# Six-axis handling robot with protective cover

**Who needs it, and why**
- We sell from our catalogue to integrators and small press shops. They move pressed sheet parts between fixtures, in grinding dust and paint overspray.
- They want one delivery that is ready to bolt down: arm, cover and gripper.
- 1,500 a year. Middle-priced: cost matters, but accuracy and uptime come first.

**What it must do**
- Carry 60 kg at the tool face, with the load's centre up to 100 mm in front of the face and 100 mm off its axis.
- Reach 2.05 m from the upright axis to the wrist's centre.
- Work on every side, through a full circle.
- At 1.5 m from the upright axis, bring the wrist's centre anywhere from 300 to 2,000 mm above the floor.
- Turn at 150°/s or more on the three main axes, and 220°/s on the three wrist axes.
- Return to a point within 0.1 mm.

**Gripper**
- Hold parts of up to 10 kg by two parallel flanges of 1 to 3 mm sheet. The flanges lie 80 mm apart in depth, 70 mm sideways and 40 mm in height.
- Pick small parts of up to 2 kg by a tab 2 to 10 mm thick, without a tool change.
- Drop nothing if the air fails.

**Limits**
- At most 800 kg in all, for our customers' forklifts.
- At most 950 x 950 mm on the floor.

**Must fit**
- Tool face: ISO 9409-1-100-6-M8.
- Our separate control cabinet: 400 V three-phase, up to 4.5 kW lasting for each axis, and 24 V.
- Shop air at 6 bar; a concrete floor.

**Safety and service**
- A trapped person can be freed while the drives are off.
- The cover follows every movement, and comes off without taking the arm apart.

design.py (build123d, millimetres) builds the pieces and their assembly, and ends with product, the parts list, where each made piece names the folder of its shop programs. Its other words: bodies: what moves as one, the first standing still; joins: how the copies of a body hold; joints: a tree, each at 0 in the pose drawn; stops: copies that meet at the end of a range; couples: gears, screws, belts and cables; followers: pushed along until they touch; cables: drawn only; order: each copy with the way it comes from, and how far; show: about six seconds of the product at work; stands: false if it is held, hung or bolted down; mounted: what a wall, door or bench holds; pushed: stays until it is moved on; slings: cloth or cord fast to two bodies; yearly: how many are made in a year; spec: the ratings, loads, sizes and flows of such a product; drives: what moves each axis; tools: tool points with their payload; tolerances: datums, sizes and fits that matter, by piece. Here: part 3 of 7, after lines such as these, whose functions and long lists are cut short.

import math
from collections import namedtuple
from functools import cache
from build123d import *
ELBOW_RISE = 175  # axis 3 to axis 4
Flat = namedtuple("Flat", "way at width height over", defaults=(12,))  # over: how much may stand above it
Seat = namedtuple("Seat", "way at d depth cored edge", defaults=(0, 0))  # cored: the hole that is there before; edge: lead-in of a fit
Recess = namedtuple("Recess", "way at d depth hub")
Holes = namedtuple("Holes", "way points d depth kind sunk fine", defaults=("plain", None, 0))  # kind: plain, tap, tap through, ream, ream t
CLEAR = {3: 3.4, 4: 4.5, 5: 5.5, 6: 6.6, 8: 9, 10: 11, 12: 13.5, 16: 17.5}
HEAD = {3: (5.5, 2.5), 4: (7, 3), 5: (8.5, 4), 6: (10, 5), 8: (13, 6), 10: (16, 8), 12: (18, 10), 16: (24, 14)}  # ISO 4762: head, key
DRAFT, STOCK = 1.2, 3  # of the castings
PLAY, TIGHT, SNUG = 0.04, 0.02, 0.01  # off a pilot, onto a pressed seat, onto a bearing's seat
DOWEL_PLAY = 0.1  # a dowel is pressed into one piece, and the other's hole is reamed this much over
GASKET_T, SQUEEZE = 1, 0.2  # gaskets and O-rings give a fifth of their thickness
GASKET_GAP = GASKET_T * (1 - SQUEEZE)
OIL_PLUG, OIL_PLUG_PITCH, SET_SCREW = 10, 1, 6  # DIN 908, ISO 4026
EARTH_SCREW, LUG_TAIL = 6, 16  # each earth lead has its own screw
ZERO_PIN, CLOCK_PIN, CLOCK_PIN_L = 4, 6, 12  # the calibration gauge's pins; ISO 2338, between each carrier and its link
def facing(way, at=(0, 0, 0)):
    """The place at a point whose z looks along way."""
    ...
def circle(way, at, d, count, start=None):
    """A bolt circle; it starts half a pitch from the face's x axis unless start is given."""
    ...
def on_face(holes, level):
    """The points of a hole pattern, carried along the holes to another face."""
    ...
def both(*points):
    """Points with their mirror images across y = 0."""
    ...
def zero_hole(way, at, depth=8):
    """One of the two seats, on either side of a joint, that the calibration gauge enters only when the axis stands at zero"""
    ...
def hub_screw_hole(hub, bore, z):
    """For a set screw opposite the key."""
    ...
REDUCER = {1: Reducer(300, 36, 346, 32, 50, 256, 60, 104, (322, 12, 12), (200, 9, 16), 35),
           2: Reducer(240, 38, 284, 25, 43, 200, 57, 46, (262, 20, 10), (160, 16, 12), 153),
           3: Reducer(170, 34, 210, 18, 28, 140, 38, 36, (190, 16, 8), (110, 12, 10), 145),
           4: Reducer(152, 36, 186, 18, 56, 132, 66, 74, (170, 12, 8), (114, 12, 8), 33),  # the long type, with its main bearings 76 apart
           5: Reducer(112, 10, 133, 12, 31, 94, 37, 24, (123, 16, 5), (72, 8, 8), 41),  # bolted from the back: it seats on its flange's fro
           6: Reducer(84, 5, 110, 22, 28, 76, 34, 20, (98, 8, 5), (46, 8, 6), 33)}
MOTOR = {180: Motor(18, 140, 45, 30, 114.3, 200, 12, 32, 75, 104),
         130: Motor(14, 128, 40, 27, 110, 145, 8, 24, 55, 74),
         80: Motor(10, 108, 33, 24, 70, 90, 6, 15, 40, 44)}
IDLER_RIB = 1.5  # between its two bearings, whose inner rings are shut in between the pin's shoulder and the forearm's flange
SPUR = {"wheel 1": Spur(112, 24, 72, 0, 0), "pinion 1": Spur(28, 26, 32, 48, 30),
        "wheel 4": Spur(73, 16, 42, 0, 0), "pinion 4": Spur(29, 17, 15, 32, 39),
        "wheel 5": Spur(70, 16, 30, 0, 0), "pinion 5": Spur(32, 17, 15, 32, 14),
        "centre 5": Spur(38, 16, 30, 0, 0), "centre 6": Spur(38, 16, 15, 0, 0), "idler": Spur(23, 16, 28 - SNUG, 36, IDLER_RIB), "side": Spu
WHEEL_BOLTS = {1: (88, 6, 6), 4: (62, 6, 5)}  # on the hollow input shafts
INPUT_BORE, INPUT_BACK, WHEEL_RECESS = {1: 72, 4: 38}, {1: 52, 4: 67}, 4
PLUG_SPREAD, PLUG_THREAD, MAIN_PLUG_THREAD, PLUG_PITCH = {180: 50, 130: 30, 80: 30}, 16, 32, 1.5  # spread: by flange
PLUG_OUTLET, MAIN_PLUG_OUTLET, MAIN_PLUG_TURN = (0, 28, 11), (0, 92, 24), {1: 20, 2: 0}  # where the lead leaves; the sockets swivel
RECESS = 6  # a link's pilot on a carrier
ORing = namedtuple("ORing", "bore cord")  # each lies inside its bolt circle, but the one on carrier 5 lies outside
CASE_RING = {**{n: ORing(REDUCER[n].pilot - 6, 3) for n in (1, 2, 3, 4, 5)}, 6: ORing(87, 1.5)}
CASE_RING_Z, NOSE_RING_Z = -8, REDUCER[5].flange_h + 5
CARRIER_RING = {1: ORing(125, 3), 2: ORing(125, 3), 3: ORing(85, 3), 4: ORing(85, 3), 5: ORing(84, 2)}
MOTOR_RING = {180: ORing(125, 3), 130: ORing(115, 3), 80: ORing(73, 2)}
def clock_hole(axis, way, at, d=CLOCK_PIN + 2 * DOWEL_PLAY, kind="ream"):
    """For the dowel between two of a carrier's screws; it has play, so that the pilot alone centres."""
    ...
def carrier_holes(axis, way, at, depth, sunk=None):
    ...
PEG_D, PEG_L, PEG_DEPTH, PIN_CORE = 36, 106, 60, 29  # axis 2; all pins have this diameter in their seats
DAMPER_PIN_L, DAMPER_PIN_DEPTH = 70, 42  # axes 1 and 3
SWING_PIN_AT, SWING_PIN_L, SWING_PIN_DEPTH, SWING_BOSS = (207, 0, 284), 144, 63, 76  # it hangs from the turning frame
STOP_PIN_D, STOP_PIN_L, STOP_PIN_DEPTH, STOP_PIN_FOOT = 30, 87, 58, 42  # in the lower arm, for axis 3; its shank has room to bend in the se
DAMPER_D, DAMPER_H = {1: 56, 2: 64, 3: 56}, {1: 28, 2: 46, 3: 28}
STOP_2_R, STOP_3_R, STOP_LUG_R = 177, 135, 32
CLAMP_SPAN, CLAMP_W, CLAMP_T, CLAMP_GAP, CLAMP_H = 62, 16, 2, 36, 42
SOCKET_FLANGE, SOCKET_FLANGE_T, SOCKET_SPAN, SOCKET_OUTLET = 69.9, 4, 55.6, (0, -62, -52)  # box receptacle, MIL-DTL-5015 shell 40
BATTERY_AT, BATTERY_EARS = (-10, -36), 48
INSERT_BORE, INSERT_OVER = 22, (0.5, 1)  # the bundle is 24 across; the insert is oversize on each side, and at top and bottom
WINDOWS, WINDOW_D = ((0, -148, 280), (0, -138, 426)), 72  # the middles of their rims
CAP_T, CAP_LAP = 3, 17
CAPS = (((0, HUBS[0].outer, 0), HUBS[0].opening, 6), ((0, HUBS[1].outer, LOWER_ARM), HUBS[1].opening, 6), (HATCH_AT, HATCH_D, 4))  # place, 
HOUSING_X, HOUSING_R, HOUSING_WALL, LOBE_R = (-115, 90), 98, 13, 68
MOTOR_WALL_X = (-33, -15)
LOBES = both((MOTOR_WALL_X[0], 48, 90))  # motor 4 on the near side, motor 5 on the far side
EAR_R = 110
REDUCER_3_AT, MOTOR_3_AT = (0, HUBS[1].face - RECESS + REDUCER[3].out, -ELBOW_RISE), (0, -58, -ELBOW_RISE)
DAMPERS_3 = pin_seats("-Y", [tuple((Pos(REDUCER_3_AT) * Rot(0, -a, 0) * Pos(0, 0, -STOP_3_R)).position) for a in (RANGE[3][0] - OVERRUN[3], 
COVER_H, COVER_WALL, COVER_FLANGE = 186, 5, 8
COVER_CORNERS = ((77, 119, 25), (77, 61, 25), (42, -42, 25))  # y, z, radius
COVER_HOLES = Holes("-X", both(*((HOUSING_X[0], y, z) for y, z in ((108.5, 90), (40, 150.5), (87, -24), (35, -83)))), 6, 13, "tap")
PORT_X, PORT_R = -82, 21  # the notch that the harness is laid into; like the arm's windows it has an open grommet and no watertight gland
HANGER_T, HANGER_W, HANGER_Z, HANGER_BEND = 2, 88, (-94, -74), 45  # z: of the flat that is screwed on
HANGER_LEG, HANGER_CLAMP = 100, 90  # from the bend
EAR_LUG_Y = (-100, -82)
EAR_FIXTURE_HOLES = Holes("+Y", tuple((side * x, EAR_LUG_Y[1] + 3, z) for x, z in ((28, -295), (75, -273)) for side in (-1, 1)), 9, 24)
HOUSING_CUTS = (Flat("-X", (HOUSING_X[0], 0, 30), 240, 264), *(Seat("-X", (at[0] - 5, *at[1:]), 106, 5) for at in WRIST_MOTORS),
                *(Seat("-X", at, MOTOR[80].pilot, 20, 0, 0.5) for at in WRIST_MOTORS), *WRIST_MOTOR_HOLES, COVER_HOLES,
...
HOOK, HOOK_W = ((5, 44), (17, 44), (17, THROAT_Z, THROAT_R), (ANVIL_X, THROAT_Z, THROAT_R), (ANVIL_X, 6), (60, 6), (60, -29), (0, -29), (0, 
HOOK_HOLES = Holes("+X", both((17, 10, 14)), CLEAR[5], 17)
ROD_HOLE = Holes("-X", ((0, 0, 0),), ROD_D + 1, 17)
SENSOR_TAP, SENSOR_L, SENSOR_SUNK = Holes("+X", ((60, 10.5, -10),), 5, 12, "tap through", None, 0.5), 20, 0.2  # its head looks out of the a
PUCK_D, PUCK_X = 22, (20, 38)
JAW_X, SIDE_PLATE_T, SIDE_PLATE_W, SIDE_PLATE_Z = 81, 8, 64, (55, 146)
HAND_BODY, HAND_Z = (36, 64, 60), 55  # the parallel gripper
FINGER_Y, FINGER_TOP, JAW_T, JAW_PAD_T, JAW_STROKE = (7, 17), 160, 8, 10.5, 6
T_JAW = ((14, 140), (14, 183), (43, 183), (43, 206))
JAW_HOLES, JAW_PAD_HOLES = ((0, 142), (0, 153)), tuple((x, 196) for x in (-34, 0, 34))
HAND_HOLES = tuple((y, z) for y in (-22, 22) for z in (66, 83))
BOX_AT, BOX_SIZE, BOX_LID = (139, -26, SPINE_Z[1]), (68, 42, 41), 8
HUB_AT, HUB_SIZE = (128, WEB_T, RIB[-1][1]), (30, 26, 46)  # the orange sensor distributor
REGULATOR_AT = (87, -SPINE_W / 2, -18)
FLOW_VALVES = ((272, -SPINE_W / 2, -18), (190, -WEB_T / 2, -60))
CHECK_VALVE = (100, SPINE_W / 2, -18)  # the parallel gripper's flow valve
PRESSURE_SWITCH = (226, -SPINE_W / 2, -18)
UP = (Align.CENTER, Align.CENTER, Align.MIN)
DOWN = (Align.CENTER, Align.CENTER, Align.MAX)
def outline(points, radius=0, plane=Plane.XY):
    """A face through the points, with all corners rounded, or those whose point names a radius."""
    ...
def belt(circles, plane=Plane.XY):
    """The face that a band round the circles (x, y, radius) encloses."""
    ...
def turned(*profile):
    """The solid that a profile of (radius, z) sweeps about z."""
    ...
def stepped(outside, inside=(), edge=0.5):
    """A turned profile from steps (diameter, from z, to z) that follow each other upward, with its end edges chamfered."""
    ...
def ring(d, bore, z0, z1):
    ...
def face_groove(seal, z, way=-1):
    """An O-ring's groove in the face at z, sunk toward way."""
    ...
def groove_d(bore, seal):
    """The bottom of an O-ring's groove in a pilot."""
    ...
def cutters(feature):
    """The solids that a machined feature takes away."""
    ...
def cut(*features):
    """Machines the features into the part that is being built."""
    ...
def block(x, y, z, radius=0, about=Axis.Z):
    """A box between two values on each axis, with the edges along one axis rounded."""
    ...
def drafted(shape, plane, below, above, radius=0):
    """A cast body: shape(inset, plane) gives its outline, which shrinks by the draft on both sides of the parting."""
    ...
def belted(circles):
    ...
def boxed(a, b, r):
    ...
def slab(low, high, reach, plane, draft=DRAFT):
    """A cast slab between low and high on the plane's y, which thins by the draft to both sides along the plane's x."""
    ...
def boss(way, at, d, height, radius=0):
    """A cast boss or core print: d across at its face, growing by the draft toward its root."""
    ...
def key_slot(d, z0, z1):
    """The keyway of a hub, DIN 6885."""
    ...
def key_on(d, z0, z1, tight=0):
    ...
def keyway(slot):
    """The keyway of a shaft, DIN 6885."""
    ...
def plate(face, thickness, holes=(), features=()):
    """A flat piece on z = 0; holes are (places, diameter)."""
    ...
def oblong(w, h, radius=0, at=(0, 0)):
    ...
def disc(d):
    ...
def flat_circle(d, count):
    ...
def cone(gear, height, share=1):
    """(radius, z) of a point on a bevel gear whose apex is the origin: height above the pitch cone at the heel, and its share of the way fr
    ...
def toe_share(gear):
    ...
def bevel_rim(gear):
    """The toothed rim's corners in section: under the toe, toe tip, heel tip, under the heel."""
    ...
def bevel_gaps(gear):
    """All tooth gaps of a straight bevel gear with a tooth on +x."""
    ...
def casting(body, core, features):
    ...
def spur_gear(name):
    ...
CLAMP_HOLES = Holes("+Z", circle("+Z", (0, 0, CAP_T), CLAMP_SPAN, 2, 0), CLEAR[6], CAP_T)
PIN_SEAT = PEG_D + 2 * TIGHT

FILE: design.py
PIN_STEPS = {"Stop peg": [(PIN_SEAT, 0, PEG_L)], "Damper pin": [(PIN_SEAT, 0, DAMPER_PIN_L)], "Swing pin": [(PIN_SEAT, 0, SWING_PIN_L)],
             "Stop pin": [(PIN_SEAT, 0, STOP_PIN_FOOT - 4), (STOP_PIN_D, STOP_PIN_FOOT, STOP_PIN_L)]}


def make_pin(name):
    return turned(*stepped(PIN_STEPS[name], edge=1))


def access_cap(k, features=()):
    _, opening, screws = CAPS[k]
    return plate(disc(opening + 2 * CAP_LAP), CAP_T, [(flat_circle(opening + CAP_LAP, screws), CLEAR[6])], features)


def make_shoulder_cap():
    return access_cap(0)


def make_elbow_cap():
    return access_cap(1)


def make_hatch_cap():
    return access_cap(2, [CLAMP_HOLES])


# ======== Elbow housing
def housing_section(wall):
    return belted([(0, 0, HOUSING_R + 1 - wall), *((y, z, LOBE_R + 1 - wall) for _, y, z in LOBES)])


def housing_body():
    """The outside as cast, parted at x = 0: gear case, nose, and the ear that carries reducer 3."""
    ear = [(0, -ELBOW_RISE, EAR_R), (-45, -24, 30), (0, -10, 30), (50, -24, 30)]
    stop = [ear[0], (DAMPERS_3[1].at[0], DAMPERS_3[1].at[2], STOP_LUG_R)]
    lug = [(0, -ELBOW_RISE - 36, 99), *((x, z, 12) for x, _, z in EAR_FIXTURE_HOLES.points[2:])]
    with BuildPart() as body:
        add(drafted(housing_section(0), Plane.YZ, STOCK - HOUSING_X[0], 0))
        add(drafted(housing_section(0), Plane.YZ, 0, HOUSING_X[1] - 10, 40))
        add(boss("+X", (HOUSING_X[1] + STOCK, 0, 0), 2 * HOUSING_R - 6, 60))
        add(extrude(belt(ear, Plane.XZ) + belt(stop, Plane.XZ), 200, (0, -1, 0), mode=Mode.PRIVATE) & slab(REDUCER_3_AT[1] - 2, MOTOR_3_AT[1] + 2, 170, Plane.XY))
        add(extrude(belt(lug, Plane.XZ), 200, (0, -1, 0), mode=Mode.PRIVATE) & slab(*EAR_LUG_Y, 100, Plane.XY))
        extrude(belt([(PORT_X, 0, PORT_R), (PORT_X - 60, 0, PORT_R + 2)], Plane.XY.offset(-60)), 60, (0, 0, -1), mode=Mode.SUBTRACT)
    return body.part


def housing_core():
    """The motor room, the gear room and the pocket of reducer 3, with a print at each end."""
    with BuildPart() as core:
        add(drafted(housing_section(HOUSING_WALL), Plane.YZ.offset(MOTOR_WALL_X[1]), 0, 82, 28))
        add(facing("+X") * ring(2 * HOUSING_R, 0, 50, HOUSING_X[1]), mode=Mode.SUBTRACT)
        add(drafted(housing_section(HOUSING_WALL), Plane.YZ.offset(MOTOR_WALL_X[0] - STOCK), 140, 0))
        fillet([e for x in (MOTOR_WALL_X[0] - STOCK, MOTOR_WALL_X[1]) for e in core.edges().filter_by_position(Axis.X, x - 0.1, x + 0.1)], 2.5)
        add(boss("+Y", Vector(DAMPERS_3[0].at) + (0, DAMPER_PIN_DEPTH + 5, 0), PEG_D + 12, 30), mode=Mode.SUBTRACT)
        add([boss("+X", (HOUSING_X[1] + 70, 0, 0), 140, 130), boss("+X", (0, 0, 0), 44, 44)])
        add(facing("+Y", REDUCER_3_AT) * turned((0, -45), (81, -40), (81, 33, 4), (51, 33), (51, 95), (0, 100)))
    return core.part


def make_elbow_housing():
    return casting(housing_body(), housing_core(), (*HOUSING_CUTS, EAR_FIXTURE_HOLES, *HOUSING_ZEROS))


COVER = facing("-X", (HOUSING_X[0] - GASKET_GAP, 0, 0)) * Rot(0, 0, 180)  # z = 0 is the cover's joint face
COVER_SCREWS = tuple(p[1:] for p in COVER_HOLES.points)
COVER_CUTS = (Flat("-Z", (0, 30, 0), 240, 264), Holes("-Z", tuple((*p, 0) for p in COVER_SCREWS), CLEAR[6], COVER_FLANGE))
SPACER_RING, SPACER_GROOVE, SPACER_PILOT = ORing(66, 2), (4, 6.65), 10
MOTOR_SPACER = stepped([(102, -SPACER_L, 0), (MOTOR[80].pilot - PLAY, 0, SPACER_GROOVE[0]), (groove_d(MOTOR[80].pilot, SPACER_RING), *SPACER_GROOVE),
                        (MOTOR[80].pilot - PLAY, SPACER_GROOVE[1], SPACER_PILOT)], [(MOTOR[80].pilot, -SPACER_L, 4 - SPACER_L), (56, 4 - SPACER_L, SPACER_PILOT)])
SPACER_HOLES = Holes("-Z", circle("-Z", (0, 0, -SPACER_L), MOTOR[80].bolts, 4), 8.2, SPACER_L)
COUPLING = stepped([(30, 0, COUPLING_L)], [(INNER_D, 0, COUPLING_L)])
COUPLING_SCREW = hub_screw_hole(30, INNER_D, 15)


def cover_section(wall):
    return belted([(side * y, z, r - wall) for y, z, r in COVER_CORNERS for side in (-1, 1)])

def cover_casting():
    """Gravity die cast, with stock on its joint face."""
    with BuildPart() as cover:
        add(drafted(housing_section(2), Plane.XY.offset(-2), 0, COVER_FLANGE + 2))
        add(drafted(cover_section(0), Plane.XY, 0, COVER_H, 14))
        add(drafted(cover_section(COVER_WALL), Plane.XY.offset(-2), 0, COVER_H - COVER_WALL + 2, 14 - COVER_WALL), mode=Mode.SUBTRACT)
    return cover.part


def make_housing_cover():
    return casting(cover_casting(), None, COVER_CUTS)


def make_cover_gasket():
    return plate(housing_section(1)(0, Plane.XY) - housing_section(HOUSING_WALL + 3)(0, Plane.XY), GASKET_T, [(COVER_SCREWS, CLEAR[6])])


HANGER_AXIS = Axis((0, HANGER_Z[0], 2 * HANGER_T), (-1, 0, 0))
HANGER_LEG_AT = Pos(HANGER_AXIS.position) * Rot(-HANGER_BEND, 0, 0) * Pos(0, 0, -2 * HANGER_T)


def make_harness_hanger():
    half = HANGER_W / 2
    flat = lambda root, end: outline([(-half, root), (half, root), (half, end, 6), (-half, end, 6)])
    with BuildPart() as hanger:
        add(plate(flat(*HANGER_Z), HANGER_T, [(COVER_SCREWS[-2:], CLEAR[6])]))
        revolve(hanger.faces().sort_by(Axis.Y)[0], HANGER_AXIS, HANGER_BEND)
        add(HANGER_LEG_AT * plate(flat(0, -HANGER_LEG), HANGER_T, [([(x, -HANGER_CLAMP) for x, _, _ in CLAMP_HOLES.points], CLEAR[6])]))
    return hanger.part


def make_motor_spacer():
    with BuildPart() as spacer:
        add(turned(*MOTOR_SPACER))
        cut(SPACER_HOLES)
    return spacer.part


def make_shaft_coupling():
    with BuildPart() as coupling:
        add(turned(*COUPLING))
        add(key_slot(INNER_D, 0, COUPLING_L), mode=Mode.SUBTRACT)
        cut(COUPLING_SCREW)
    return coupling.part


def make_axis_4_wheel():
    return spur_gear("wheel 4")


def make_axis_4_pinion():
    return spur_gear("pinion 4")


def make_axis_5_wheel():
    return spur_gear("wheel 5")


def make_axis_5_pinion():
    return spur_gear("pinion 5")


# ======== Forearm
TUBE_BORE = TUBE_D - 2 * TUBE_WALL
ROOT_H = TUBE_X[0] - CARRIER_4_X
FOREARM_ROOT = ((ROOT_D / 2 - 0.8, -RECESS), (ROOT_D / 2, 0.8 - RECESS), (ROOT_D / 2, ROOT_FLANGE), (NECK_D / 2 + 3, ROOT_FLANGE), (NECK_D / 2 + 1, ROOT_FLANGE + 1), (NECK_D / 2, ROOT_FLANGE + 4),
                (TUBE_D / 2, ROOT_H - WELD_GAP - TUBE_WALL), (TUBE_BORE / 2 - 0.1, ROOT_H - WELD_GAP), (TUBE_BORE / 2 - 0.1, ROOT_H + SPIGOT - 0.9), (TUBE_BORE / 2 - 1, ROOT_H + SPIGOT),
                (NECK_BORE / 2 + 0.8, ROOT_H + SPIGOT), (NECK_BORE / 2, ROOT_H + SPIGOT - 0.8), (NECK_BORE / 2, ROOT_SEAL_SEAT),
                (ROOT_SEAL[1] / 2, ROOT_SEAL_SEAT), (ROOT_SEAL[1] / 2, 0.8), (ROOT_SEAL[1] / 2 + 0.8, 0),
                (REDUCER[4].carrier / 2, 0), (REDUCER[4].carrier / 2, 0.8 - RECESS), (REDUCER[4].carrier / 2 + 0.8, -RECESS))
ROOT_HOLES = carrier_holes(4, "+Z", (0, 0, ROOT_FLANGE), ROOT_FLANGE)
ROOT_CLOCK, ROOT_ZERO = clock_hole(4, "-Z", (0, 0, 0)), zero_hole("+X", (ROOT_D / 2, 0, ROOT_FLANGE / 2), 7)
FRONT_T, FRONT_SEAT = WRIST_FLANGE_T, 17  # the bearing stands 1 off the floor of its seat, for the scatter of the two lengths
FRONT_CUTS = (Seat("+Z", (0, 0, FRONT_T), BEARING["61906"][1] - SNUG, FRONT_SEAT, 0, 0.5), Seat("+Z", (0, 0, FRONT_T - FRONT_SEAT), 42, FRONT_T - FRONT_SEAT + 0.5),
              Holes("+Z", tuple((*p, FRONT_T) for p in WRIST_SCREWS), CLEAR[8], FRONT_T), Recess("-Z", (0, 0, 0), TUBE_D + 0.4, TUBE_SOCKET, 64))
FRONT_DOWELS = Holes("+Z", tuple((y, z, FRONT_T) for _, y, z in WRIST_DOWELS.points), 6, 11, "ream to point")
DRIVE_L = DRIVE_X[1] - DRIVE_X[0] - 2 * (STUB_L + STUB_COLLAR)
STUB_END = STUB_L + STUB_COLLAR + STUB_SPIGOT
CLIP_Z = (-CLIP_T - 0.05, CLIP_W - CLIP_T - 0.05)
DRIVE_STUB = stepped([(STUB_D + 1.5 * SNUG, -STUB_NOSE, CLIP_Z[0]), (CLIP_GROOVE, *CLIP_Z), (STUB_D + 1.5 * SNUG, CLIP_Z[1], STUB_L), (DRIVE_D, STUB_L, STUB_L + STUB_COLLAR),
                      (STUB_SEAT + STUB_TIGHT, STUB_L + STUB_COLLAR, STUB_END)], [(STUB_BORE, -STUB_NOSE, STUB_END - 4), (SHAFT_SEAL[1], STUB_END - 4, STUB_END)])
TUBE_ENDS = ((STUB_SEAT, 0, STUB_SPIGOT + 2), (STUB_SEAT, DRIVE_L - STUB_SPIGOT - 2, DRIVE_L))
GEAR_SPACER_Z = (SPUR["centre 5"].width, STUB_L - BEARING["61906"][2])
GEAR_SPACER = stepped([(TUBE_SEAL[0], *GEAR_SPACER_Z)], [(STUB_D, *GEAR_SPACER_Z)])  # between gear and bearing; the wrist's lip seal runs on it
INNER_SEATS = ((INNER_D - PLAY, 0, 40), (INNER_D - SNUG, 40, INNER_L - 32), (INNER_D + TIGHT, INNER_L - 32, INNER_L - 9), (INNER_D + SNUG, INNER_L - 9, INNER_L))  # the coupling slides on
# The needle bearing in the steady bush keeps the inner shaft from whirling. Its seat is R6, for the thin wall, and the shoulder leads the shaft into it.
STEADY_BUSH = stepped([(DRIVE_D - 2 * DRIVE_WALL - 0.25, 0, STEADY_L)], [(NEEDLE_D - 1.5 * TIGHT, 0, NEEDLE_W + 1), (INNER_D + 1, NEEDLE_W + 1, STEADY_L)], 0.8)


def machined(profile, *features):
    """A turned piece with holes or keyways."""
    with BuildPart() as part:
        add(turned(*profile))
        for feature in features:
            add(keyway(feature) if isinstance(feature, Keyway) else cutters(feature), mode=Mode.SUBTRACT)
    return part.part


def make_forearm_root():
    return machined(FOREARM_ROOT, ROOT_HOLES, ROOT_CLOCK, ROOT_ZERO)


def make_forearm_tube():
    length = TUBE_X[1] - TUBE_X[0]
    return machined(stepped([(TUBE_D, 0, length)], [(TUBE_BORE, 0, length)], 0), WEEP_HOLE)  # welded to its two flanges, since the lathe is too short for it


def make_forearm_flange():
    return plate(belt(WRIST_OUTLINE), FRONT_T, features=(*FRONT_CUTS, FRONT_DOWELS))


def make_drive_tube():
    back, front = TUBE_ENDS
    return turned(*stepped([(DRIVE_D, 0, DRIVE_L)], [back, (DRIVE_D - 2 * DRIVE_WALL, back[2], front[1]), front], 0))


def make_gear_spacer():
    return turned(*GEAR_SPACER)


def make_drive_stub():
    return machined(DRIVE_STUB, STUB_KEYWAY)


def make_steady_bush():
    return turned(*STEADY_BUSH)


def make_inner_shaft():
    return machined(stepped(INNER_SEATS, edge=INNER_LEAD), *INNER_KEYWAYS)


def make_axis_5_centre_gear():
    return spur_gear("centre 5")


def make_axis_6_centre_gear():
    return spur_gear("centre 6")


# ======== Wrist
def fork_body():
    """The outside as cast, parted at z = 0."""
    side = [(FORK_SIDE[0][0] - 8, FORK_SIDE[0][1]), *FORK_SIDE[1:]]
    near, far = ([(WRIST_FACE - STOCK - 1, y + 6), (-125, y + 6), (-110, y + 4), (FAR_R + 5, y + 4), (FAR_R + 5, gap), (FORK_THROAT, gap)] for y, gap in ((FORK_Y, FORK_GAP), (FAR_Y, FAR_GAP)))
    with BuildPart() as body:
        with BuildSketch(Plane.XZ) as cheeks:
            add(outline([*side, *((x, -z) for x, z in side[::-1])]))
            Circle(FORK_R)
            fillet(cheeks.vertices().filter_by_position(Axis.X, -120, 0), 8)
        extrude(amount=150, both=True)
        add(facing("+Y") * turned((0, FAR_STEP - 2), (FORK_R - 4, FAR_STEP - 2), (FAR_R, FAR_STEP + 2), (FAR_R, 150), (0, 150)))
        shape = outline([*((x, -y) for x, y in near), *far[::-1]], 4)
        add(extrude(shape, FAR_R + 1, both=True, taper=DRAFT, mode=Mode.PRIVATE), mode=Mode.INTERSECT)
        for side in (-1, 1):
            slope = [(y, side * z) for y, z in (*FAR_SLOPE, (FAR_SLOPE[1][0], FAR_SLOPE[0][1]))]
            extrude(outline(slope, plane=Plane.YZ.offset(FORK_SIDE[2][0])), 100, (-1, 0, 0), mode=Mode.SUBTRACT)
        for side in (Plane.XY, Plane.XY.rotated((180, 0, 0))):
            add(drafted(belted(both((-96, 14, 12), (-60, 21, 12))), side.offset(-60), 0, 60 - FORK_WEB / 2, 6), mode=Mode.SUBTRACT)
    return body.part


def fork_core():
    """The spur gears' room with the side bores, and the bores of the cheeks, with their prints."""
    with BuildPart() as core:
        add(facing("+X", (WRIST_FACE, 0, 0)) * turned((0, -62), (39, -60), (39, SPUR_ROOM - STOCK, 2.5), (0, SPUR_ROOM - STOCK)))
        for y in (-SIDE_Y, SIDE_5_Y):
            add(facing("+X", (WRIST_FACE, y, 0)) * turned((0, -61), (17, -60), (17, 98, 4), (0, 98)))
        add(drafted(boxed((WRIST_FACE - 55, WRIST_FACE + 34), (-SIDE_Y, SIDE_5_Y), 4), Plane.XY, 9, 9))
        add(facing("+Y") * turned((0, -FORK_Y - 42), (29, -FORK_Y - 40), (29, 0), (52, FAR_GAP - 10), (52, CASE_5_Y + STOCK), (FAR_ROOM / 2 - STOCK, CASE_5_Y + STOCK, 2.5),
                                  (FAR_ROOM / 2 - STOCK, FAR_Y + 40), (0, FAR_Y + 43)))
    return core.part


def make_wrist_fork():
    return casting(fork_body(), fork_core(), (*FORK_CUTS, FORK_DRAINS, FORK_ZERO))


def tilt_body():
    """The outside as cast, parted at z = 0."""
    with BuildPart() as body:
        with BuildSketch(Plane.XZ) as side:
            Circle(TILT_R)
            add(outline([(0, -TILT_NECK), (62, -TILT_NECK), (TILT_COLLAR, -TILT_NECK - 6), (TILT_COLLAR, TILT_NECK + 6), (62, TILT_NECK), (0, TILT_NECK)]))
            fillet(side.vertices().filter_by_position(Axis.X, 1, 70), 12)
        extrude(amount=60, both=True)
        add(slab(-TILT_Y - 2, TILT_Y + 2, TILT_R + 1, Plane.ZY), mode=Mode.INTERSECT)
        add(facing("+Y") * ring(2 * TILT_DISC_R, 0, 0, 60) & slab(TILT_DISC_Y[0], TILT_DISC_Y[1] + 2, TILT_DISC_R + 1, Plane.ZY))
        add(facing("+X") * ring(REDUCER[6].flange + 2, 0, 60, 100) & slab(TILT_COLLAR - 2, REDUCER_6_AT[0] + 2, 58, Plane.ZX))
    return body.part


def make_tilt_housing():
    return casting(tilt_body(), None, TILT_CUTS + TILT_ZEROS)


def side_steps(axis):
    """A side shaft from its pinion's seat to its spur gear's; the pinion's apex is the origin."""
    back, step = PINION_BACK[axis], SIDE_L - SPUR["side"].width - SPUR["side"].hub_l
    return [(PINION_BORE + TIGHT, back - PINION_SEAT, back), (PINION_HUB, back, -SIDE_SHOULDER), (BEARING["3004"][0] + SNUG, -SIDE_SHOULDER, step), (SIDE_KEYWAY.shaft + TIGHT, step, SIDE_L)]


CHEEK_BEARING_END = CHEEK_BEARING_Y + BEARING["NU1910"][2]
TRUNNION_LANDS = ((CHEEK_SEAL[0] - TIGHT, TRUNNION_Y, TILT_Y + 1), (CHEEK_SEAL[0] + 1.5 * TIGHT, TILT_Y + 1, CHEEK_BEARING_END))
TRUNNION_6 = stepped([*TRUNNION_LANDS, (TRUNNION_COLLAR, CHEEK_BEARING_END, TRUNNION_6_END)],
                     [(28 - SNUG, TRUNNION_Y, TRUNNION_Y + 8), (24, TRUNNION_Y + 8, TRUNNION_6_END - 8), (28 - SNUG, TRUNNION_6_END - 8, TRUNNION_6_END)])
CROSS_SHAFT = stepped([(MITRE_BORE - TIGHT, E_CLIP_Z[0] - 1.8, E_CLIP_Z[0]), (E_CLIP[0], *E_CLIP_Z), (MITRE_BORE - TIGHT, MITRE_FACE, MITRE_BACK),
                       (BEARING["6001"][0] + SNUG, MITRE_BACK, TRUNNION_6_END), (16, TRUNNION_6_END, SHIM_Y - 8), (CROWN_HUB_D, SHIM_Y - 8, SHIM_Y), (CROWN_BORE - PLAY, SHIM_Y, SHIM_Y + 8)])
CROSS_SPACER_Z = (TRUNNION_Y + BEARING["6001"][2], TRUNNION_6_END - BEARING["6001"][2])
CROSS_SPACER = stepped([(17, *CROSS_SPACER_Z)], [(BEARING["6001"][0] + 0.2, *CROSS_SPACER_Z)], 0.3)  # between the inner rings of the cross shaft's bearings
SLEEVE_GROOVE = (SLEEVE_GROOVE_D, (SLEEVE_L - DOG_D - 0.15) / 2, (SLEEVE_L + DOG_D + 0.15) / 2)
BEARING_SLEEVE = stepped([(41.8, 0, SLEEVE_GROOVE[1]), SLEEVE_GROOVE, (41.8, SLEEVE_GROOVE[2], SLEEVE_L)], [(35, 0, SLEEVE_L)])
IDLER_Z = SIDE_L + WRIST_FACE + SPUR_ROOM - SPUR["idler"].width  # from the floor of the spur gears' room
IDLER_STEPS = [(IDLER_FOOT + 1.5 * TIGHT, 1 - IDLER_DEPTH, 0), (20, 0, IDLER_Z - 4), (16, IDLER_Z - 4, IDLER_Z - IDLER_RIB),
               (BEARING["6001"][0] + SNUG, IDLER_Z - IDLER_RIB, IDLER_Z + SPUR["idler"].width + IDLER_RIB)]
TOOL_FLANGE = stepped([(FLANGE_D, -FLANGE_T - FLANGE_SKIRT, 0)], [(REDUCER[6].carrier, -FLANGE_T - FLANGE_SKIRT, -FLANGE_T), (30, -FLANGE_T, -TOOL_RECESS), (TOOL_PILOT, -TOOL_RECESS, 0)], 0.8)


def side_shaft(axis):
    return machined(stepped(side_steps(axis)), PINION_KEYWAY[axis], SIDE_KEYWAY)


def make_axis_5_side_shaft():
    return side_shaft(5)


def make_axis_6_side_shaft():
    return side_shaft(6)


def make_idler_pin():
    return turned(*stepped(IDLER_STEPS))


def make_idler_gear():
    return spur_gear("idler")


def make_crown_shim():
    return plate(disc(CROWN_HUB_D), SHIM_T, [([(0, 0)], CROWN_BORE + 0.5), ([p[:2] for p in CROWN_HOLES.points], CLEAR[8])])


def make_side_gear():
    return spur_gear("side")


def make_bearing_sleeve():
    return turned(*BEARING_SLEEVE)


def make_hollow_trunnion():
    return machined(TRUNNION_6, TRUNNION_6_HOLES)


def make_cross_shaft():
    return machined(CROSS_SHAFT, CROSS_HOLES, CROSS_ACCESS, CROSS_KEYWAY)


def make_cross_spacer():
    return turned(*CROSS_SPACER)


def make_wrist_cover():
    return plate(disc(2 * FORK_R + 1), SIDE_COVER_T, [(flat_circle(SIDE_COVER_CIRCLE, 6), CLEAR[4])])


def make_wrist_gasket():
    return plate(disc(2 * FORK_R + 1), GASKET_T, [(flat_circle(SIDE_COVER_CIRCLE, 6), CLEAR[4]), ([(0, 0)], CROWN_ROOM - 1)])


def make_reducer_cover():
    return plate(disc(2 * FAR_R), SIDE_COVER_T, [(flat_circle(FAR_COVER_CIRCLE, 8), CLEAR[4])])


def make_reducer_gasket():
    return plate(disc(2 * FAR_R), GASKET_T, [(flat_circle(FAR_COVER_CIRCLE, 8), CLEAR[4]), ([(0, 0)], FAR_ROOM)])


def make_tool_flange():
    return machined(TOOL_FLANGE, TOOL_HOLES, TOOL_PIN_HOLE, FLANGE_HOLES, FLANGE_CLOCK, FLANGE_ZERO)


# ======== Gripper
ADAPTER_BORE, ADAPTER_DOWEL = 50, 6
GRIPPER_ADAPTER = stepped([(TOOL_PILOT - 2 * PLAY, -5, 0), (ADAPTER_D, 0, ADAPTER_L)], [(ADAPTER_BORE, -5, ADAPTER_L)])
ADAPTER_CUTS = (Holes("-Z", on_face(TOOL_HOLES, 0), CLEAR[8], ADAPTER_L), ADAPTER_PIN_HOLE := Holes("-Z", TOOL_PIN_HOLE.points, TOOL_PIN, 11, "ream"),
                ADAPTER_DOWELS := Holes("+Z", circle("+Z", (0, 0, ADAPTER_L), TOOL_CIRCLE, 2, 30), ADAPTER_DOWEL, 10, "ream"))
TOOL_SCREWS = circle("+X", (ROOT_X, 0, 0), TOOL_CIRCLE, 6, 0)
ROOT_CUTS = (Holes("-X", circle("-X", (ADAPTER_L, 0, 0), TOOL_CIRCLE, 6, 0), CLEAR[8], ROOT_T), Holes("-X", on_face(SPINE_TAPS, ADAPTER_L), CLEAR[8], ROOT_T, "plain", (15, 8)),
             WEB_SCREWS := Holes("-X", on_face(RIB_END_TAP, ADAPTER_L) + on_face(KEEL_END_TAPS, ADAPTER_L), CLEAR[5], ROOT_T, "plain", (10, 7)),
             ROOT_DOWELS := Holes("-X", tuple((ADAPTER_L, y, z) for y, z, _ in ADAPTER_DOWELS.points), ADAPTER_DOWEL, ROOT_T + 2, "ream"),
             Holes("-X", on_face(SPINE_DOWELS, ADAPTER_L), SPINE_DOWELS.d + DOWEL_PLAY, ROOT_T + 2, "ream"),
             HAND_SCREWS := Holes("-X", tuple((ADAPTER_L, y, z) for y, z in HAND_HOLES), CLEAR[5], ROOT_T))
BOX_SCREWS = Holes("-Z", tuple((BOX_AT[0] + x, BOX_AT[1], SPINE_Z[0]) for x in (-24, 24)), CLEAR[5], 20)
EDGE_TAPS = Holes("-Y", (*((REGULATOR_AT[0] + x, *REGULATOR_AT[1:]) for x in (2, 16)), FLOW_VALVES[0], PRESSURE_SWITCH), 5, 11, "tap")
SPINE_CUTS = (Holes("-Z", on_face(RIB_TAPS, SPINE_Z[0]) + KEEL_TAPS.points + BOX_SCREWS.points, CLEAR[5], 20), SPINE_TAPS, SPINE_DOWELS, EDGE_TAPS,
              FAR_TAP := Holes("+Y", (CHECK_VALVE,), 5, 11, "tap"))
HUB_TAPS = Holes("+Z", tuple((HUB_AT[0] + x, *HUB_AT[1:]) for x in (-9, 9)), 5, 11, "tap")
RIB_CUTS = (RIB_TAPS, HUB_TAPS, RIB_END_TAP)
KEEL_CUTS = (KEEL_TAPS, Holes("-Y", (*((c[0] + x, -WEB_T / 2, c[2] + z) for c in CLAMPS for x, z in BRACKET_HOLES), ), 8, WEB_T, "tap through"),
             Holes("-Y", FLOW_VALVES[1:], 5, WEB_T, "tap through"), KEEL_END_TAPS)
BRACKET_CUTS = tuple(Holes("+Z", tuple((*p, WEB_T) for p in points), d, WEB_T, kind)
                     for points, d, kind in ((BRACKET_HOLES, CLEAR[8], "plain"), (CYLINDER_HOLES, CLEAR[5], "plain"), (SENSOR_HOLES, 5, "tap through")))
SIDE_PLATE_HOLES = Holes("+Z", tuple((*p, SIDE_PLATE_T) for p in HAND_HOLES), CLEAR[5], SIDE_PLATE_T)
T_JAW_HOLES = Holes("+Z", tuple((*p, JAW_T) for p in JAW_HOLES + JAW_PAD_HOLES), CLEAR[5], JAW_T, "plain", (9.5, 4))
JAW_PAD_TAPS = Holes("+Z", tuple((*p, JAW_PAD_T) for p in JAW_PAD_HOLES), 5, JAW_PAD_T, "tap through")
CLAMP_JAW = stepped([(14, 0, 8), (PUCK_D, 8, PUCK_X[1] - PUCK_X[0])], edge=1)
CLAMP_JAW_TAP = Holes("-Z", ((0, 0, 0),), 8, 11, "tap")


def upright(face, y0, y1, features):
    """A plate that stands in the gripper's middle plane, or beside it."""
    with BuildPart() as part:
        extrude(Plane.XZ.offset(-y0) * face, y1 - y0, (0, 1, 0))
        cut(*features)
    return part.part


def make_gripper_adapter():
    return machined(GRIPPER_ADAPTER, *ADAPTER_CUTS)


def make_root_plate():
    with BuildPart() as root:
        add(block((ADAPTER_L, ROOT_X), (-ROOT_W / 2, ROOT_W / 2), ROOT_Z, 8, Axis.X))
        cut(*ROOT_CUTS)
    return root.part


def make_gripper_spine():
    with BuildPart() as spine:
        add(block((ROOT_X, SPINE_END), (-SPINE_W / 2, SPINE_W / 2), SPINE_Z))
        cut(*SPINE_CUTS)
    return spine.part


def make_gripper_rib():
    return upright(outline(RIB), WEB_T / 2, 3 * WEB_T / 2, RIB_CUTS)


def keel_face():
    return outline(KEEL) - oblong(*KEEL_WINDOW[1:], 8, KEEL_WINDOW[0])


def make_gripper_keel():
    return upright(keel_face(), -WEB_T / 2, WEB_T / 2, KEEL_CUTS)


def make_clamp_bracket():
    return plate(outline(BRACKET, 3), WEB_T, features=BRACKET_CUTS)


def make_fixed_jaw():
    return upright(outline(HOOK), -HOOK_W / 2, HOOK_W / 2, (HOOK_HOLES, ROD_HOLE, SENSOR_TAP))


def make_moving_jaw():
    return machined(CLAMP_JAW, CLAMP_JAW_TAP)


def make_side_plate():
    return plate(oblong(SIDE_PLATE_W, SIDE_PLATE_Z[1] - SIDE_PLATE_Z[0], 4, (0, sum(SIDE_PLATE_Z) / 2)), SIDE_PLATE_T, features=[SIDE_PLATE_HOLES])


def make_t_jaw():
    half = ((8, 134), *T_JAW)
    return plate(outline([*half, *((-x, z) for x, z in half[::-1])], 2), JAW_T, features=[T_JAW_HOLES])


def make_jaw_pad():
    return plate(oblong(2 * T_JAW[2][0], 26, 2, (0, 191)), JAW_PAD_T, features=[JAW_PAD_TAPS])

# ======== Bought parts. Balls, pins, windings and teeth inside a unit are left undrawn
def socket(key, top, depth):
    with BuildPart() as part:
        with BuildSketch(Plane.XY.offset(top)):
            RegularPolygon(key / 2, 6, major_radius=False)
        extrude(amount=-depth)
    return part.part


@cache
def make_cap_screw(m, length):
    """ISO 4762."""
    head, key = HEAD[m]
    with BuildPart() as screw:
        add(turned((0, -length), (m / 2, -length), (m / 2, 0), (head / 2, 0), (head / 2, 0.9 * m), (head / 2 - 0.1 * m, m), (0, m)))
        add(socket(key, m, 0.55 * m), mode=Mode.SUBTRACT)
    return screw.part


@cache
def make_button_screw(m, length):
    """ISO 7380."""
    head, high, key = {3: (5.7, 1.65, 2), 4: (7.6, 2.2, 2.5), 6: (10.5, 3.3, 4), 10: (17.5, 5.5, 6)}[m]
    with BuildPart() as screw:
        add(turned((0, -length), (m / 2, -length), (m / 2, 0), (head / 2, 0), (head / 2, 0.2 * high), (0.28 * head, high), (0, high)))
        add(socket(key, high, 0.6 * high), mode=Mode.SUBTRACT)
    return screw.part


def make_set_screw():
    """ISO 4026 M6x6."""
    with BuildPart() as screw:
        Cylinder(3, 6, align=DOWN)
        add(socket(3, 0, 3), mode=Mode.SUBTRACT)
    return screw.part


def make_dog_screw():
    """ISO 4028 M6x8."""
    with BuildPart() as screw:
        add(turned(*stepped([(DOG_D, -DOG_SCREW_L, DOG_L - DOG_SCREW_L), (SET_SCREW, DOG_L - DOG_SCREW_L, 0)], edge=0.3)))
        add(socket(3, 0, 3), mode=Mode.SUBTRACT)
    return screw.part


def make_sunk_screw(length):
    """ISO 10642 M6."""
    with BuildPart() as screw:
        add(turned((0, -length), (3, -length), (3, 3 - SUNK_HEAD / 2), (SUNK_HEAD / 2, 0), (0, 0)))
        add(socket(4, 0, 2.4), mode=Mode.SUBTRACT)
    return screw.part


@cache
def make_oil_plug():
    """DIN 908, with its sealing ring."""
    with BuildPart() as plug:
        add(turned((0, -8), (OIL_PLUG / 2, -8), (OIL_PLUG / 2, 0), (7, 0), (7, 3), (0, 3)))
        add(socket(5, 3, 5), mode=Mode.SUBTRACT)
    return plug.part


def make_nut(m, flats, height):
    with BuildPart() as nut:
        add(socket(flats, height, height))
        Hole(m / 2)
    return nut.part


def make_lock_nut():
    """ISO 7040 M6."""
    with BuildPart() as nut:
        add([make_nut(6, 10, 5.2), turned((3, 5.2), (4.7, 5.2), (4, 7), (3, 7))])
    return nut.part


def make_o_ring(seal):
    with BuildPart() as part:
        Torus((seal.bore + seal.cord) / 2, seal.cord / 2)
    return part.part


def make_e_clip():
    """DIN 6799, open toward +x."""
    groove, outside, thickness = E_CLIP
    return plate(disc(outside) - oblong(outside, 6.5, 0, (outside / 2, 0)), thickness, [([(0, 0)], groove)])


def make_dowel(d, length):
    return turned(*stepped([(d, 0, length)], edge=0.6))


def make_key(d):
    """DIN 6885 B, drawn where it lies on a shaft along z."""
    with BuildPart() as key:
        add(key_on(d, 0, KEY_L[d], TIGHT))
    return key.part


def make_circlip():
    """DIN 471."""
    lugs = [(side * 4.5, CLIP_GROOVE / 2 + 2.2) for side in (-1, 1)]
    face = Pos(0, -0.7) * disc(CLIP_GROOVE + 5.6) + oblong(14, 8, 2, (0, CLIP_GROOVE / 2 + 1)) - oblong(3, 20, 0, (0, CLIP_GROOVE / 2))
    return plate(face, CLIP_T, [([(0, 0)], CLIP_GROOVE), (lugs, 2)])


def make_bearing_ring(name, outer):
    bore, d, width = BEARING[name]
    split = bore + 0.32 * (d - bore)
    race = [(split / 2, 0), (split / 2, 0.25 * width), (split / 2 - 0.05 * (d - bore), 0.5 * width), (split / 2, 0.75 * width), (split / 2, width)]
    if name.startswith("NU"):
        race = race[::4]
    return turned(*((r + 0.03 * outer, z) for r, z in race), *(((d if outer else bore) / 2, z) for z in (width, 0)))


def make_needle_bearing():
    """A drawn cup with its needles and seals; its bore is the needles' circle, as it is once the cup is pressed in."""
    return turned(*stepped([(NEEDLE_D, 0, NEEDLE_W)], [(INNER_D + 0.03, 0, NEEDLE_W)]))


def make_lip_seal(bore, d, width):
    """DIN 3760 A."""
    a, b = bore / 2, d / 2
    return turned((b, 0), (b, width), (a + 1, width), (a, 0.3 * width), (a + 1.5, 0.2 * width), (a + 2.5, width - 1.5), (b - 1.5, width - 1.5), (b - 1.5, 0))


def make_small_seal(bore, d, width):
    """A sealing ring without a spring."""
    return turned((d / 2, 0), (d / 2, width), (bore / 2 + 1, width), (bore / 2, 0.5), (bore / 2 + 0.5, 0))


def make_damper(axis):
    """Stretched over its pin."""
    return turned(*stepped([(DAMPER_D[axis], 0, DAMPER_H[axis])], [(PEG_D - 1, 0, DAMPER_H[axis])], 1))


def make_window_grommet():
    return turned(*stepped([(WINDOW_D + 1, -12, 0), (WINDOW_D + 14, 0, 3)], [(WINDOW_D - 12, -12, 3)], 1))


def make_notch_grommet():
    return turned(*stepped([(2 * PORT_R + 8, -3, 0), (2 * PORT_R + 1, 0, 17), (2 * PORT_R + 8, 17, 19)], [(2 * PORT_R - 4, -3, 19)]))


def make_clamp_insert(gap=CLAMP_GAP, height=CLAMP_H, bore=INSERT_BORE):
    """Slit rubber, drawn at its free size; between clamp and bundle its wall gives a fifth."""
    half, over = (gap - CLAMP_T) / 2 + INSERT_OVER[0], INSERT_OVER[1]
    with BuildPart() as insert:
        add(block((-half, half), (-CLAMP_W / 2, CLAMP_W / 2), (-over, height + over), 2 * CLAMP_T, Axis.Y))
        add(facing("+Y", (0, 0, height / 2)) * ring(bore, 0, -CLAMP_W, CLAMP_W), mode=Mode.SUBTRACT)
    return insert.part


def make_hose_cap():
    return machined(stepped([(9, -8, 4)], edge=1), Seat("-Z", (0, 0, -8), 6, 8))


def bearing_bands(axis):
    """Where a reducer's two main bearings lie along it, and their bore and outside."""
    unit = REDUCER[axis]
    width = round(unit.carrier / 16)
    back, front = 2 - unit.pilot_h, unit.nose_h - width // 2 - 2
    return (back, front - width), width, unit.carrier - width, unit.carrier + width


def reducer_taps(axis):
    """The tapped holes of a reducer's output face."""
    unit = REDUCER[axis]
    pcd, count, m = unit.out_bolts
    return Holes("+Z", circle("+Z", (0, 0, unit.out), pcd, count), m, 2 * m, "plain")


def carrier_pin_hole(axis):
    return clock_hole(axis, "+Z", (0, 0, REDUCER[axis].out), CLOCK_PIN, "plain")._replace(depth=CLOCK_PIN_L - 4)


def input_taps(axis):
    pcd, count, m = WHEEL_BOLTS[axis]
    return Holes("-Z", circle("-Z", (0, 0, -INPUT_BACK[axis]), pcd, count), m, 2.5 * m, "plain")


def make_reducer_case(axis):
    """The pin ring with its flange; the pins are left undrawn."""
    unit, ((back, front), width, _, outside) = REDUCER[axis], bearing_bands(axis)
    pcd, count, m = unit.case_bolts
    with BuildPart() as case:
        add(turned(*stepped([(unit.pilot - PLAY, -unit.pilot_h, 0), (unit.flange, 0, unit.flange_h), (unit.pilot + (-PLAY if axis == 5 else 1), unit.flange_h, unit.nose_h)],
                            [(outside, -unit.pilot_h, back + width), (unit.carrier + 0.2, back + width, front), (outside, front, unit.nose_h)])))
        cut(Holes("+Z", circle("+Z", (0, 0, unit.flange_h), pcd, count), CLEAR[m], unit.flange_h))
        seal, z = CASE_RING[axis], NOSE_RING_Z if axis == 5 else CASE_RING_Z
        add(face_groove(seal, 0, 1) if axis == 6 else ring(unit.flange, groove_d(unit.pilot, seal), z - 1.8, z + 1.8), mode=Mode.SUBTRACT)
    return case.part


def make_main_bearing(axis):
    """One of a reducer's angular-contact pair."""
    _, width, bore, outside = bearing_bands(axis)
    return ring(outside, bore + 0.06, 0, width)


def make_reducer_seal(axis):
    _, width, _, outside = bearing_bands(axis)
    return ring(outside, REDUCER[axis].carrier - PLAY, 0, width // 2)


def make_reducer_carrier(axis):
    """The output with the cranks and the two cycloidal discs that it holds, drawn as one."""
    unit, (bands, width, bore, _) = REDUCER[axis], bearing_bands(axis)
    with BuildPart() as carrier:
        add(turned(*stepped([(unit.carrier - PLAY, -unit.pilot_h, unit.out)], [(unit.sun + 0.06, -unit.pilot_h, unit.out)])))
        add([ring(unit.pilot, bore, z - 0.03, z + width + 0.03) for z in bands], mode=Mode.SUBTRACT)
        if axis in (1, 4, 5, 6):
            add(ring(unit.sun + 8.1, 0, 3.95, 14.05), mode=Mode.SUBTRACT)
        if axis in CARRIER_RING:
            add(face_groove(CARRIER_RING[axis], unit.out), mode=Mode.SUBTRACT)
        else:
            add(ring(unit.sun + 2, 0, unit.out - 4, unit.out))  # its sealing cap
        if axis == 5:
            cut(CARRIER_5_HOLES, Seat("-Z", (0, 0, -unit.pilot_h), HUB_ROOM, unit.pilot_h))
        else:
            cut(reducer_taps(axis))
        cut(carrier_pin_hole(axis))
    return carrier.part


def make_reducer_input(axis):
    """The hollow input shaft, the input gear on a motor's shaft, or a wrist reducer's stub."""
    unit = REDUCER[axis]
    d = unit.sun - PLAY
    with BuildPart() as shaft:
        if axis in INPUT_BORE:
            add(turned(*stepped([(d, -INPUT_BACK[axis], 4), (d + 8, 4, 14), (d, 14, unit.out - 6)], [(INPUT_BORE[axis], -INPUT_BACK[axis], unit.out - 6)])))
            cut(input_taps(axis))
        elif axis == 5:
            add(turned(*stepped([(CROWN_5_BORE + TIGHT, INPUT_5_SHOULDER - 19, INPUT_5_SHOULDER), (d, INPUT_5_SHOULDER, 4), (d + 8, 4, 14), (d, 14, 26)])))
            add(keyway(INPUT_5_KEYWAY), mode=Mode.SUBTRACT)
        elif axis == 6:
            add(turned(*stepped([(MITRE_BORE + SNUG, MITRE_FACE - REDUCER_6_AT[0], MITRE_BACK - REDUCER_6_AT[0]), (d, MITRE_BACK - REDUCER_6_AT[0], 4), (d + 8, 4, 14), (d, 14, 26)])))
            add(key_on(MITRE_BORE, *(z - REDUCER_6_AT[0] for z in CROSS_KEYWAY[1:])))
        else:
            size, tip = MOTOR[MOTOR_SIZE[axis]].shaft, SHAFT_TIP[axis]
            add(turned(*stepped([(d, tip - 48, tip + 24)], [(size + TIGHT + SNUG, tip - 48, tip), (CLEAR[8], tip, tip + 24)])))  # it slides onto the keyed shaft, and its screw clamps it
            add(key_slot(size, tip - 48, tip), mode=Mode.SUBTRACT)
    return shaft.part


def octagon(flats, z0, z1):
    """A motor's body: a square with its corners cut back for the screws."""
    with BuildPart() as part:
        with BuildSketch(Plane.XY.offset(z0)):
            RegularPolygon(flats / 2, 8, major_radius=False, rotation=22.5)
        extrude(amount=z1 - z0)
    return part.part


def plug_holes(size):
    """For the power plug and the resolver's."""
    motor = MOTOR[size]
    points = circle("-Z", (0, 0, -motor.stator_h - motor.brake_h - motor.cap_h), PLUG_SPREAD[size], 2, 0)
    return [Holes("-Z", (p,), d, 8, fine=PLUG_PITCH) for p, d in zip(points, (MAIN_PLUG_THREAD if size == 180 else PLUG_THREAD, PLUG_THREAD))]


@cache
def make_motor_stator(size):
    """Flange, housing and winding of a servo motor."""
    motor = MOTOR[size]
    with BuildPart() as stator:
        add(block((-size / 2, size / 2), (-size / 2, size / 2), (-motor.flange_h, 0), size / 7))
        add(octagon(size - 4, -motor.stator_h, -motor.flange_h))
        Cylinder((motor.pilot - PLAY) / 2, 3, align=UP)
        add([ring(motor.rotor + 1.2, 0, 11.9 - motor.stator_h, -motor.flange_h - 7.9), ring(motor.shaft + 0.08, 0, -motor.stator_h, 3), face_groove(MOTOR_RING[size], 0)], mode=Mode.SUBTRACT)
        cut(Holes("+Z", circle("+Z", (0, 0, 0), motor.bolts, 4), CLEAR[motor.thread], motor.flange_h))
    return stator.part


@cache
def make_motor_rotor(size):
    """Shaft, magnets and key."""
    motor = MOTOR[size]
    with BuildPart() as rotor:
        add(turned(*stepped([(motor.shaft, -motor.stator_h - motor.brake_h - 12, 12 - motor.stator_h), (motor.rotor, 12 - motor.stator_h, -motor.flange_h - 8),
                             (motor.shaft + TIGHT, -motor.flange_h - 8, motor.shaft_l)])))
        add(key_on(motor.shaft, motor.shaft_l // 3, motor.shaft_l - 3))
        if size > 80:
            add(ring(8, 0, motor.shaft_l - 20, motor.shaft_l), mode=Mode.SUBTRACT)
    return rotor.part


@cache
def make_motor_brake(size):
    motor = MOTOR[size]
    with BuildPart() as brake:
        add(octagon(size - 8, -motor.stator_h - motor.brake_h, -motor.stator_h))
        add(ring(motor.shaft + 0.5, 0, -motor.stator_h - motor.brake_h, 0), mode=Mode.SUBTRACT)
    return brake.part


@cache
def make_motor_resolver(size):
    motor = MOTOR[size]
    back = -motor.stator_h - motor.brake_h
    with BuildPart() as resolver:
        add(octagon(round(0.8 * size), back - motor.cap_h, back))
        chamfer(resolver.edges().group_by(Axis.Z)[0], 3)
        add(ring(motor.shaft + 0.5, 0, back - 13, back), mode=Mode.SUBTRACT)
        cut(*plug_holes(size))
    return resolver.part


@cache
def make_motor_plug():
    """An angled round connector with its keyed plug; the lead leaves toward +y."""
    with BuildPart() as plug:
        add(turned(*stepped([(PLUG_THREAD, -6, 0), (22, 0, 22)], edge=1)))
        add(facing("+Y", (0, 0, 11)) * turned(*stepped([(17, 0, 14), (20, 14, 24), (14, 24, 28)], edge=1)))
    return plug.part


def make_main_plug():
    """The same in size 1.5, with its M40 coupling nut and its cable gland."""
    _, reach, height = MAIN_PLUG_OUTLET
    with BuildPart() as plug:
        add(turned((0, -6), (MAIN_PLUG_THREAD / 2, -6), (MAIN_PLUG_THREAD / 2, 0), (21, 0), (21, height + 21, 2), (0, height + 21)))
        add(facing("+Y", (0, 0, height)) * turned(*stepped([(36, 0, 28), (46, 28, 56), (36, 56, 80), (28, 80, reach)], edge=1)))
    return plug.part


def bevel_gear(gear, profile, *openings):
    """A stock spiral bevel gear with its apex at the origin; its teeth are drawn straight"""
    with BuildPart() as part:
        add(turned(*profile))
        add([*openings, *bevel_gaps(gear)], mode=Mode.SUBTRACT)
    return part.part


def hub_bevel(gear, bore, hub, back):
    toe, toe_tip, heel_tip, heel = bevel_rim(gear)
    profile = ((bore / 2, toe[1]), toe, toe_tip, heel_tip, heel, (heel[0], heel[1] + 2), (hub / 2, heel[1] + 2), (hub / 2, back), (bore / 2 + 0.5, back), (bore / 2, back - 0.5))
    return bevel_gear(gear, profile, key_slot(bore, 0, back))


def make_bevel_pinion(axis):
    return hub_bevel(BEVEL_PINION[axis], PINION_BORE, PINION_HUB, PINION_BACK[axis])


def make_axis_5_crown_wheel():
    return hub_bevel(CROWN[5], CROWN_5_BORE, CROWN_5_HUB, CROWN_5_BACK)


def make_axis_6_crown_wheel():
    toe, toe_tip, heel_tip, _ = bevel_rim(CROWN[6])
    hub, back, bore = CROWN_HUB - SIDE_Y, CROWN_BACK - SIDE_Y, CROWN_BORE / 2
    profile = ((CROWN_HUB_D / 2, hub), (CROWN_HUB_D / 2, toe[1]), toe, toe_tip, heel_tip, (heel_tip[0], back - 0.5), (heel_tip[0] - 0.5, back), (bore, back), (bore, hub + 0.5), (bore + 0.5, hub))
    return bevel_gear(CROWN[6], profile, *cutters(CROWN_HOLES))


def make_mitre_gear():
    """One of the wrist reducer's input pair, drawn to its pitch cone."""
    toe, _, _, heel = bevel_rim(MITRE)
    with BuildPart() as gear:
        add(turned((MITRE_BORE / 2, MITRE_FACE), (toe[0], MITRE_FACE), cone(MITRE, -0.1, toe_share(MITRE)), cone(MITRE, -0.1), heel, (8, heel[1]), (8, MITRE_BACK), (MITRE_BORE / 2, MITRE_BACK)))
        add(key_slot(MITRE_BORE, MITRE_FACE, MITRE_BACK), mode=Mode.SUBTRACT)
    return gear.part


def make_panel_socket(thread, length):
    """A bulkhead connector with its keyed angle plug; the lead leaves toward -y."""
    with BuildPart() as connector:
        add(turned(*stepped([(thread, -length, -18), (thread + 6, -18, -4), (thread + 8, -4, 0), (thread, 0, 14)], edge=1)))
        add(facing("-Y", (0, 0, 0.45 * thread - length)) * turned(*stepped([(0.75 * thread, 0, thread)], edge=1)))
    return connector.part


def make_power_connector():
    """A box receptacle with its keyed angle plug; the cable leaves toward -y."""
    _, reach, height = SOCKET_OUTLET
    with BuildPart() as connector:
        add(turned((0, 14), (30.5, 14), (30.5, -12), (33.5, -12), (33.5, -30), (27, -30), (27, height - 27, 24), (0, height - 27)))
        add(Pos(0, 0, -SOCKET_FLANGE_T) * plate(oblong(SOCKET_FLANGE, SOCKET_FLANGE, 6), SOCKET_FLANGE_T, [(flat_circle(SOCKET_SPAN * math.sqrt(2), 4), CLEAR[4])]))
        add(facing("-Y", (0, 0, height)) * turned(*stepped([(40, 0, 44), (44, 44, -reach)], edge=1)))
    return connector.part


def make_battery():
    with BuildPart() as battery:
        add(block((-BATTERY_EARS / 2 - 5, BATTERY_EARS / 2 + 5), (-9, 9), (0, 2), 3))
        add(block((-18, 18), (-15, 15), (0, 54), 6))
        with GridLocations(BATTERY_EARS, 0, 2, 1):
            Hole(CLEAR[4] / 2)
    return battery.part


def make_earth_lug():
    return plate(belt([(0, 0, 5.5), (LUG_TAIL - 3, 0, 3)]), 1, [([(0, 0)], CLEAR[EARTH_SCREW])])


CYLINDER_TAPS = (*(Holes(way, tuple((x, side * CYLINDER_W / 2, z) for x, z in CYLINDER_HOLES), 5, 8) for way, side in (("+Y", 1), ("-Y", -1))), Holes("+X", on_face(HOOK_HOLES, 0), 5, 10))
HAND_TAPS = Holes("-X", tuple((-HAND_BODY[0] / 2, y, z) for y, z in HAND_HOLES), 5, 9)
FINGER_TAPS = Holes("+Y", tuple((x, FINGER_Y[1], z) for x, z in JAW_HOLES), 5, 10)


def seam(w, h, radius):
    """The groove round a housing where two of its parts meet."""
    return Pos(0, 0, -SEAM / 2) * plate(oblong(w + 2, h + 2) - oblong(w - 2 * SEAM, h - 2 * SEAM, radius - SEAM), SEAM)


def push_in(height):
    """A push-in port with its release collar."""
    return turned(*stepped([(HOSE_D + 5, 0, height - 2.5), (HOSE_D + 2, height - 2.5, height - 1.2), (HOSE_D + 5, height - 1.2, height)], edge=0.3))
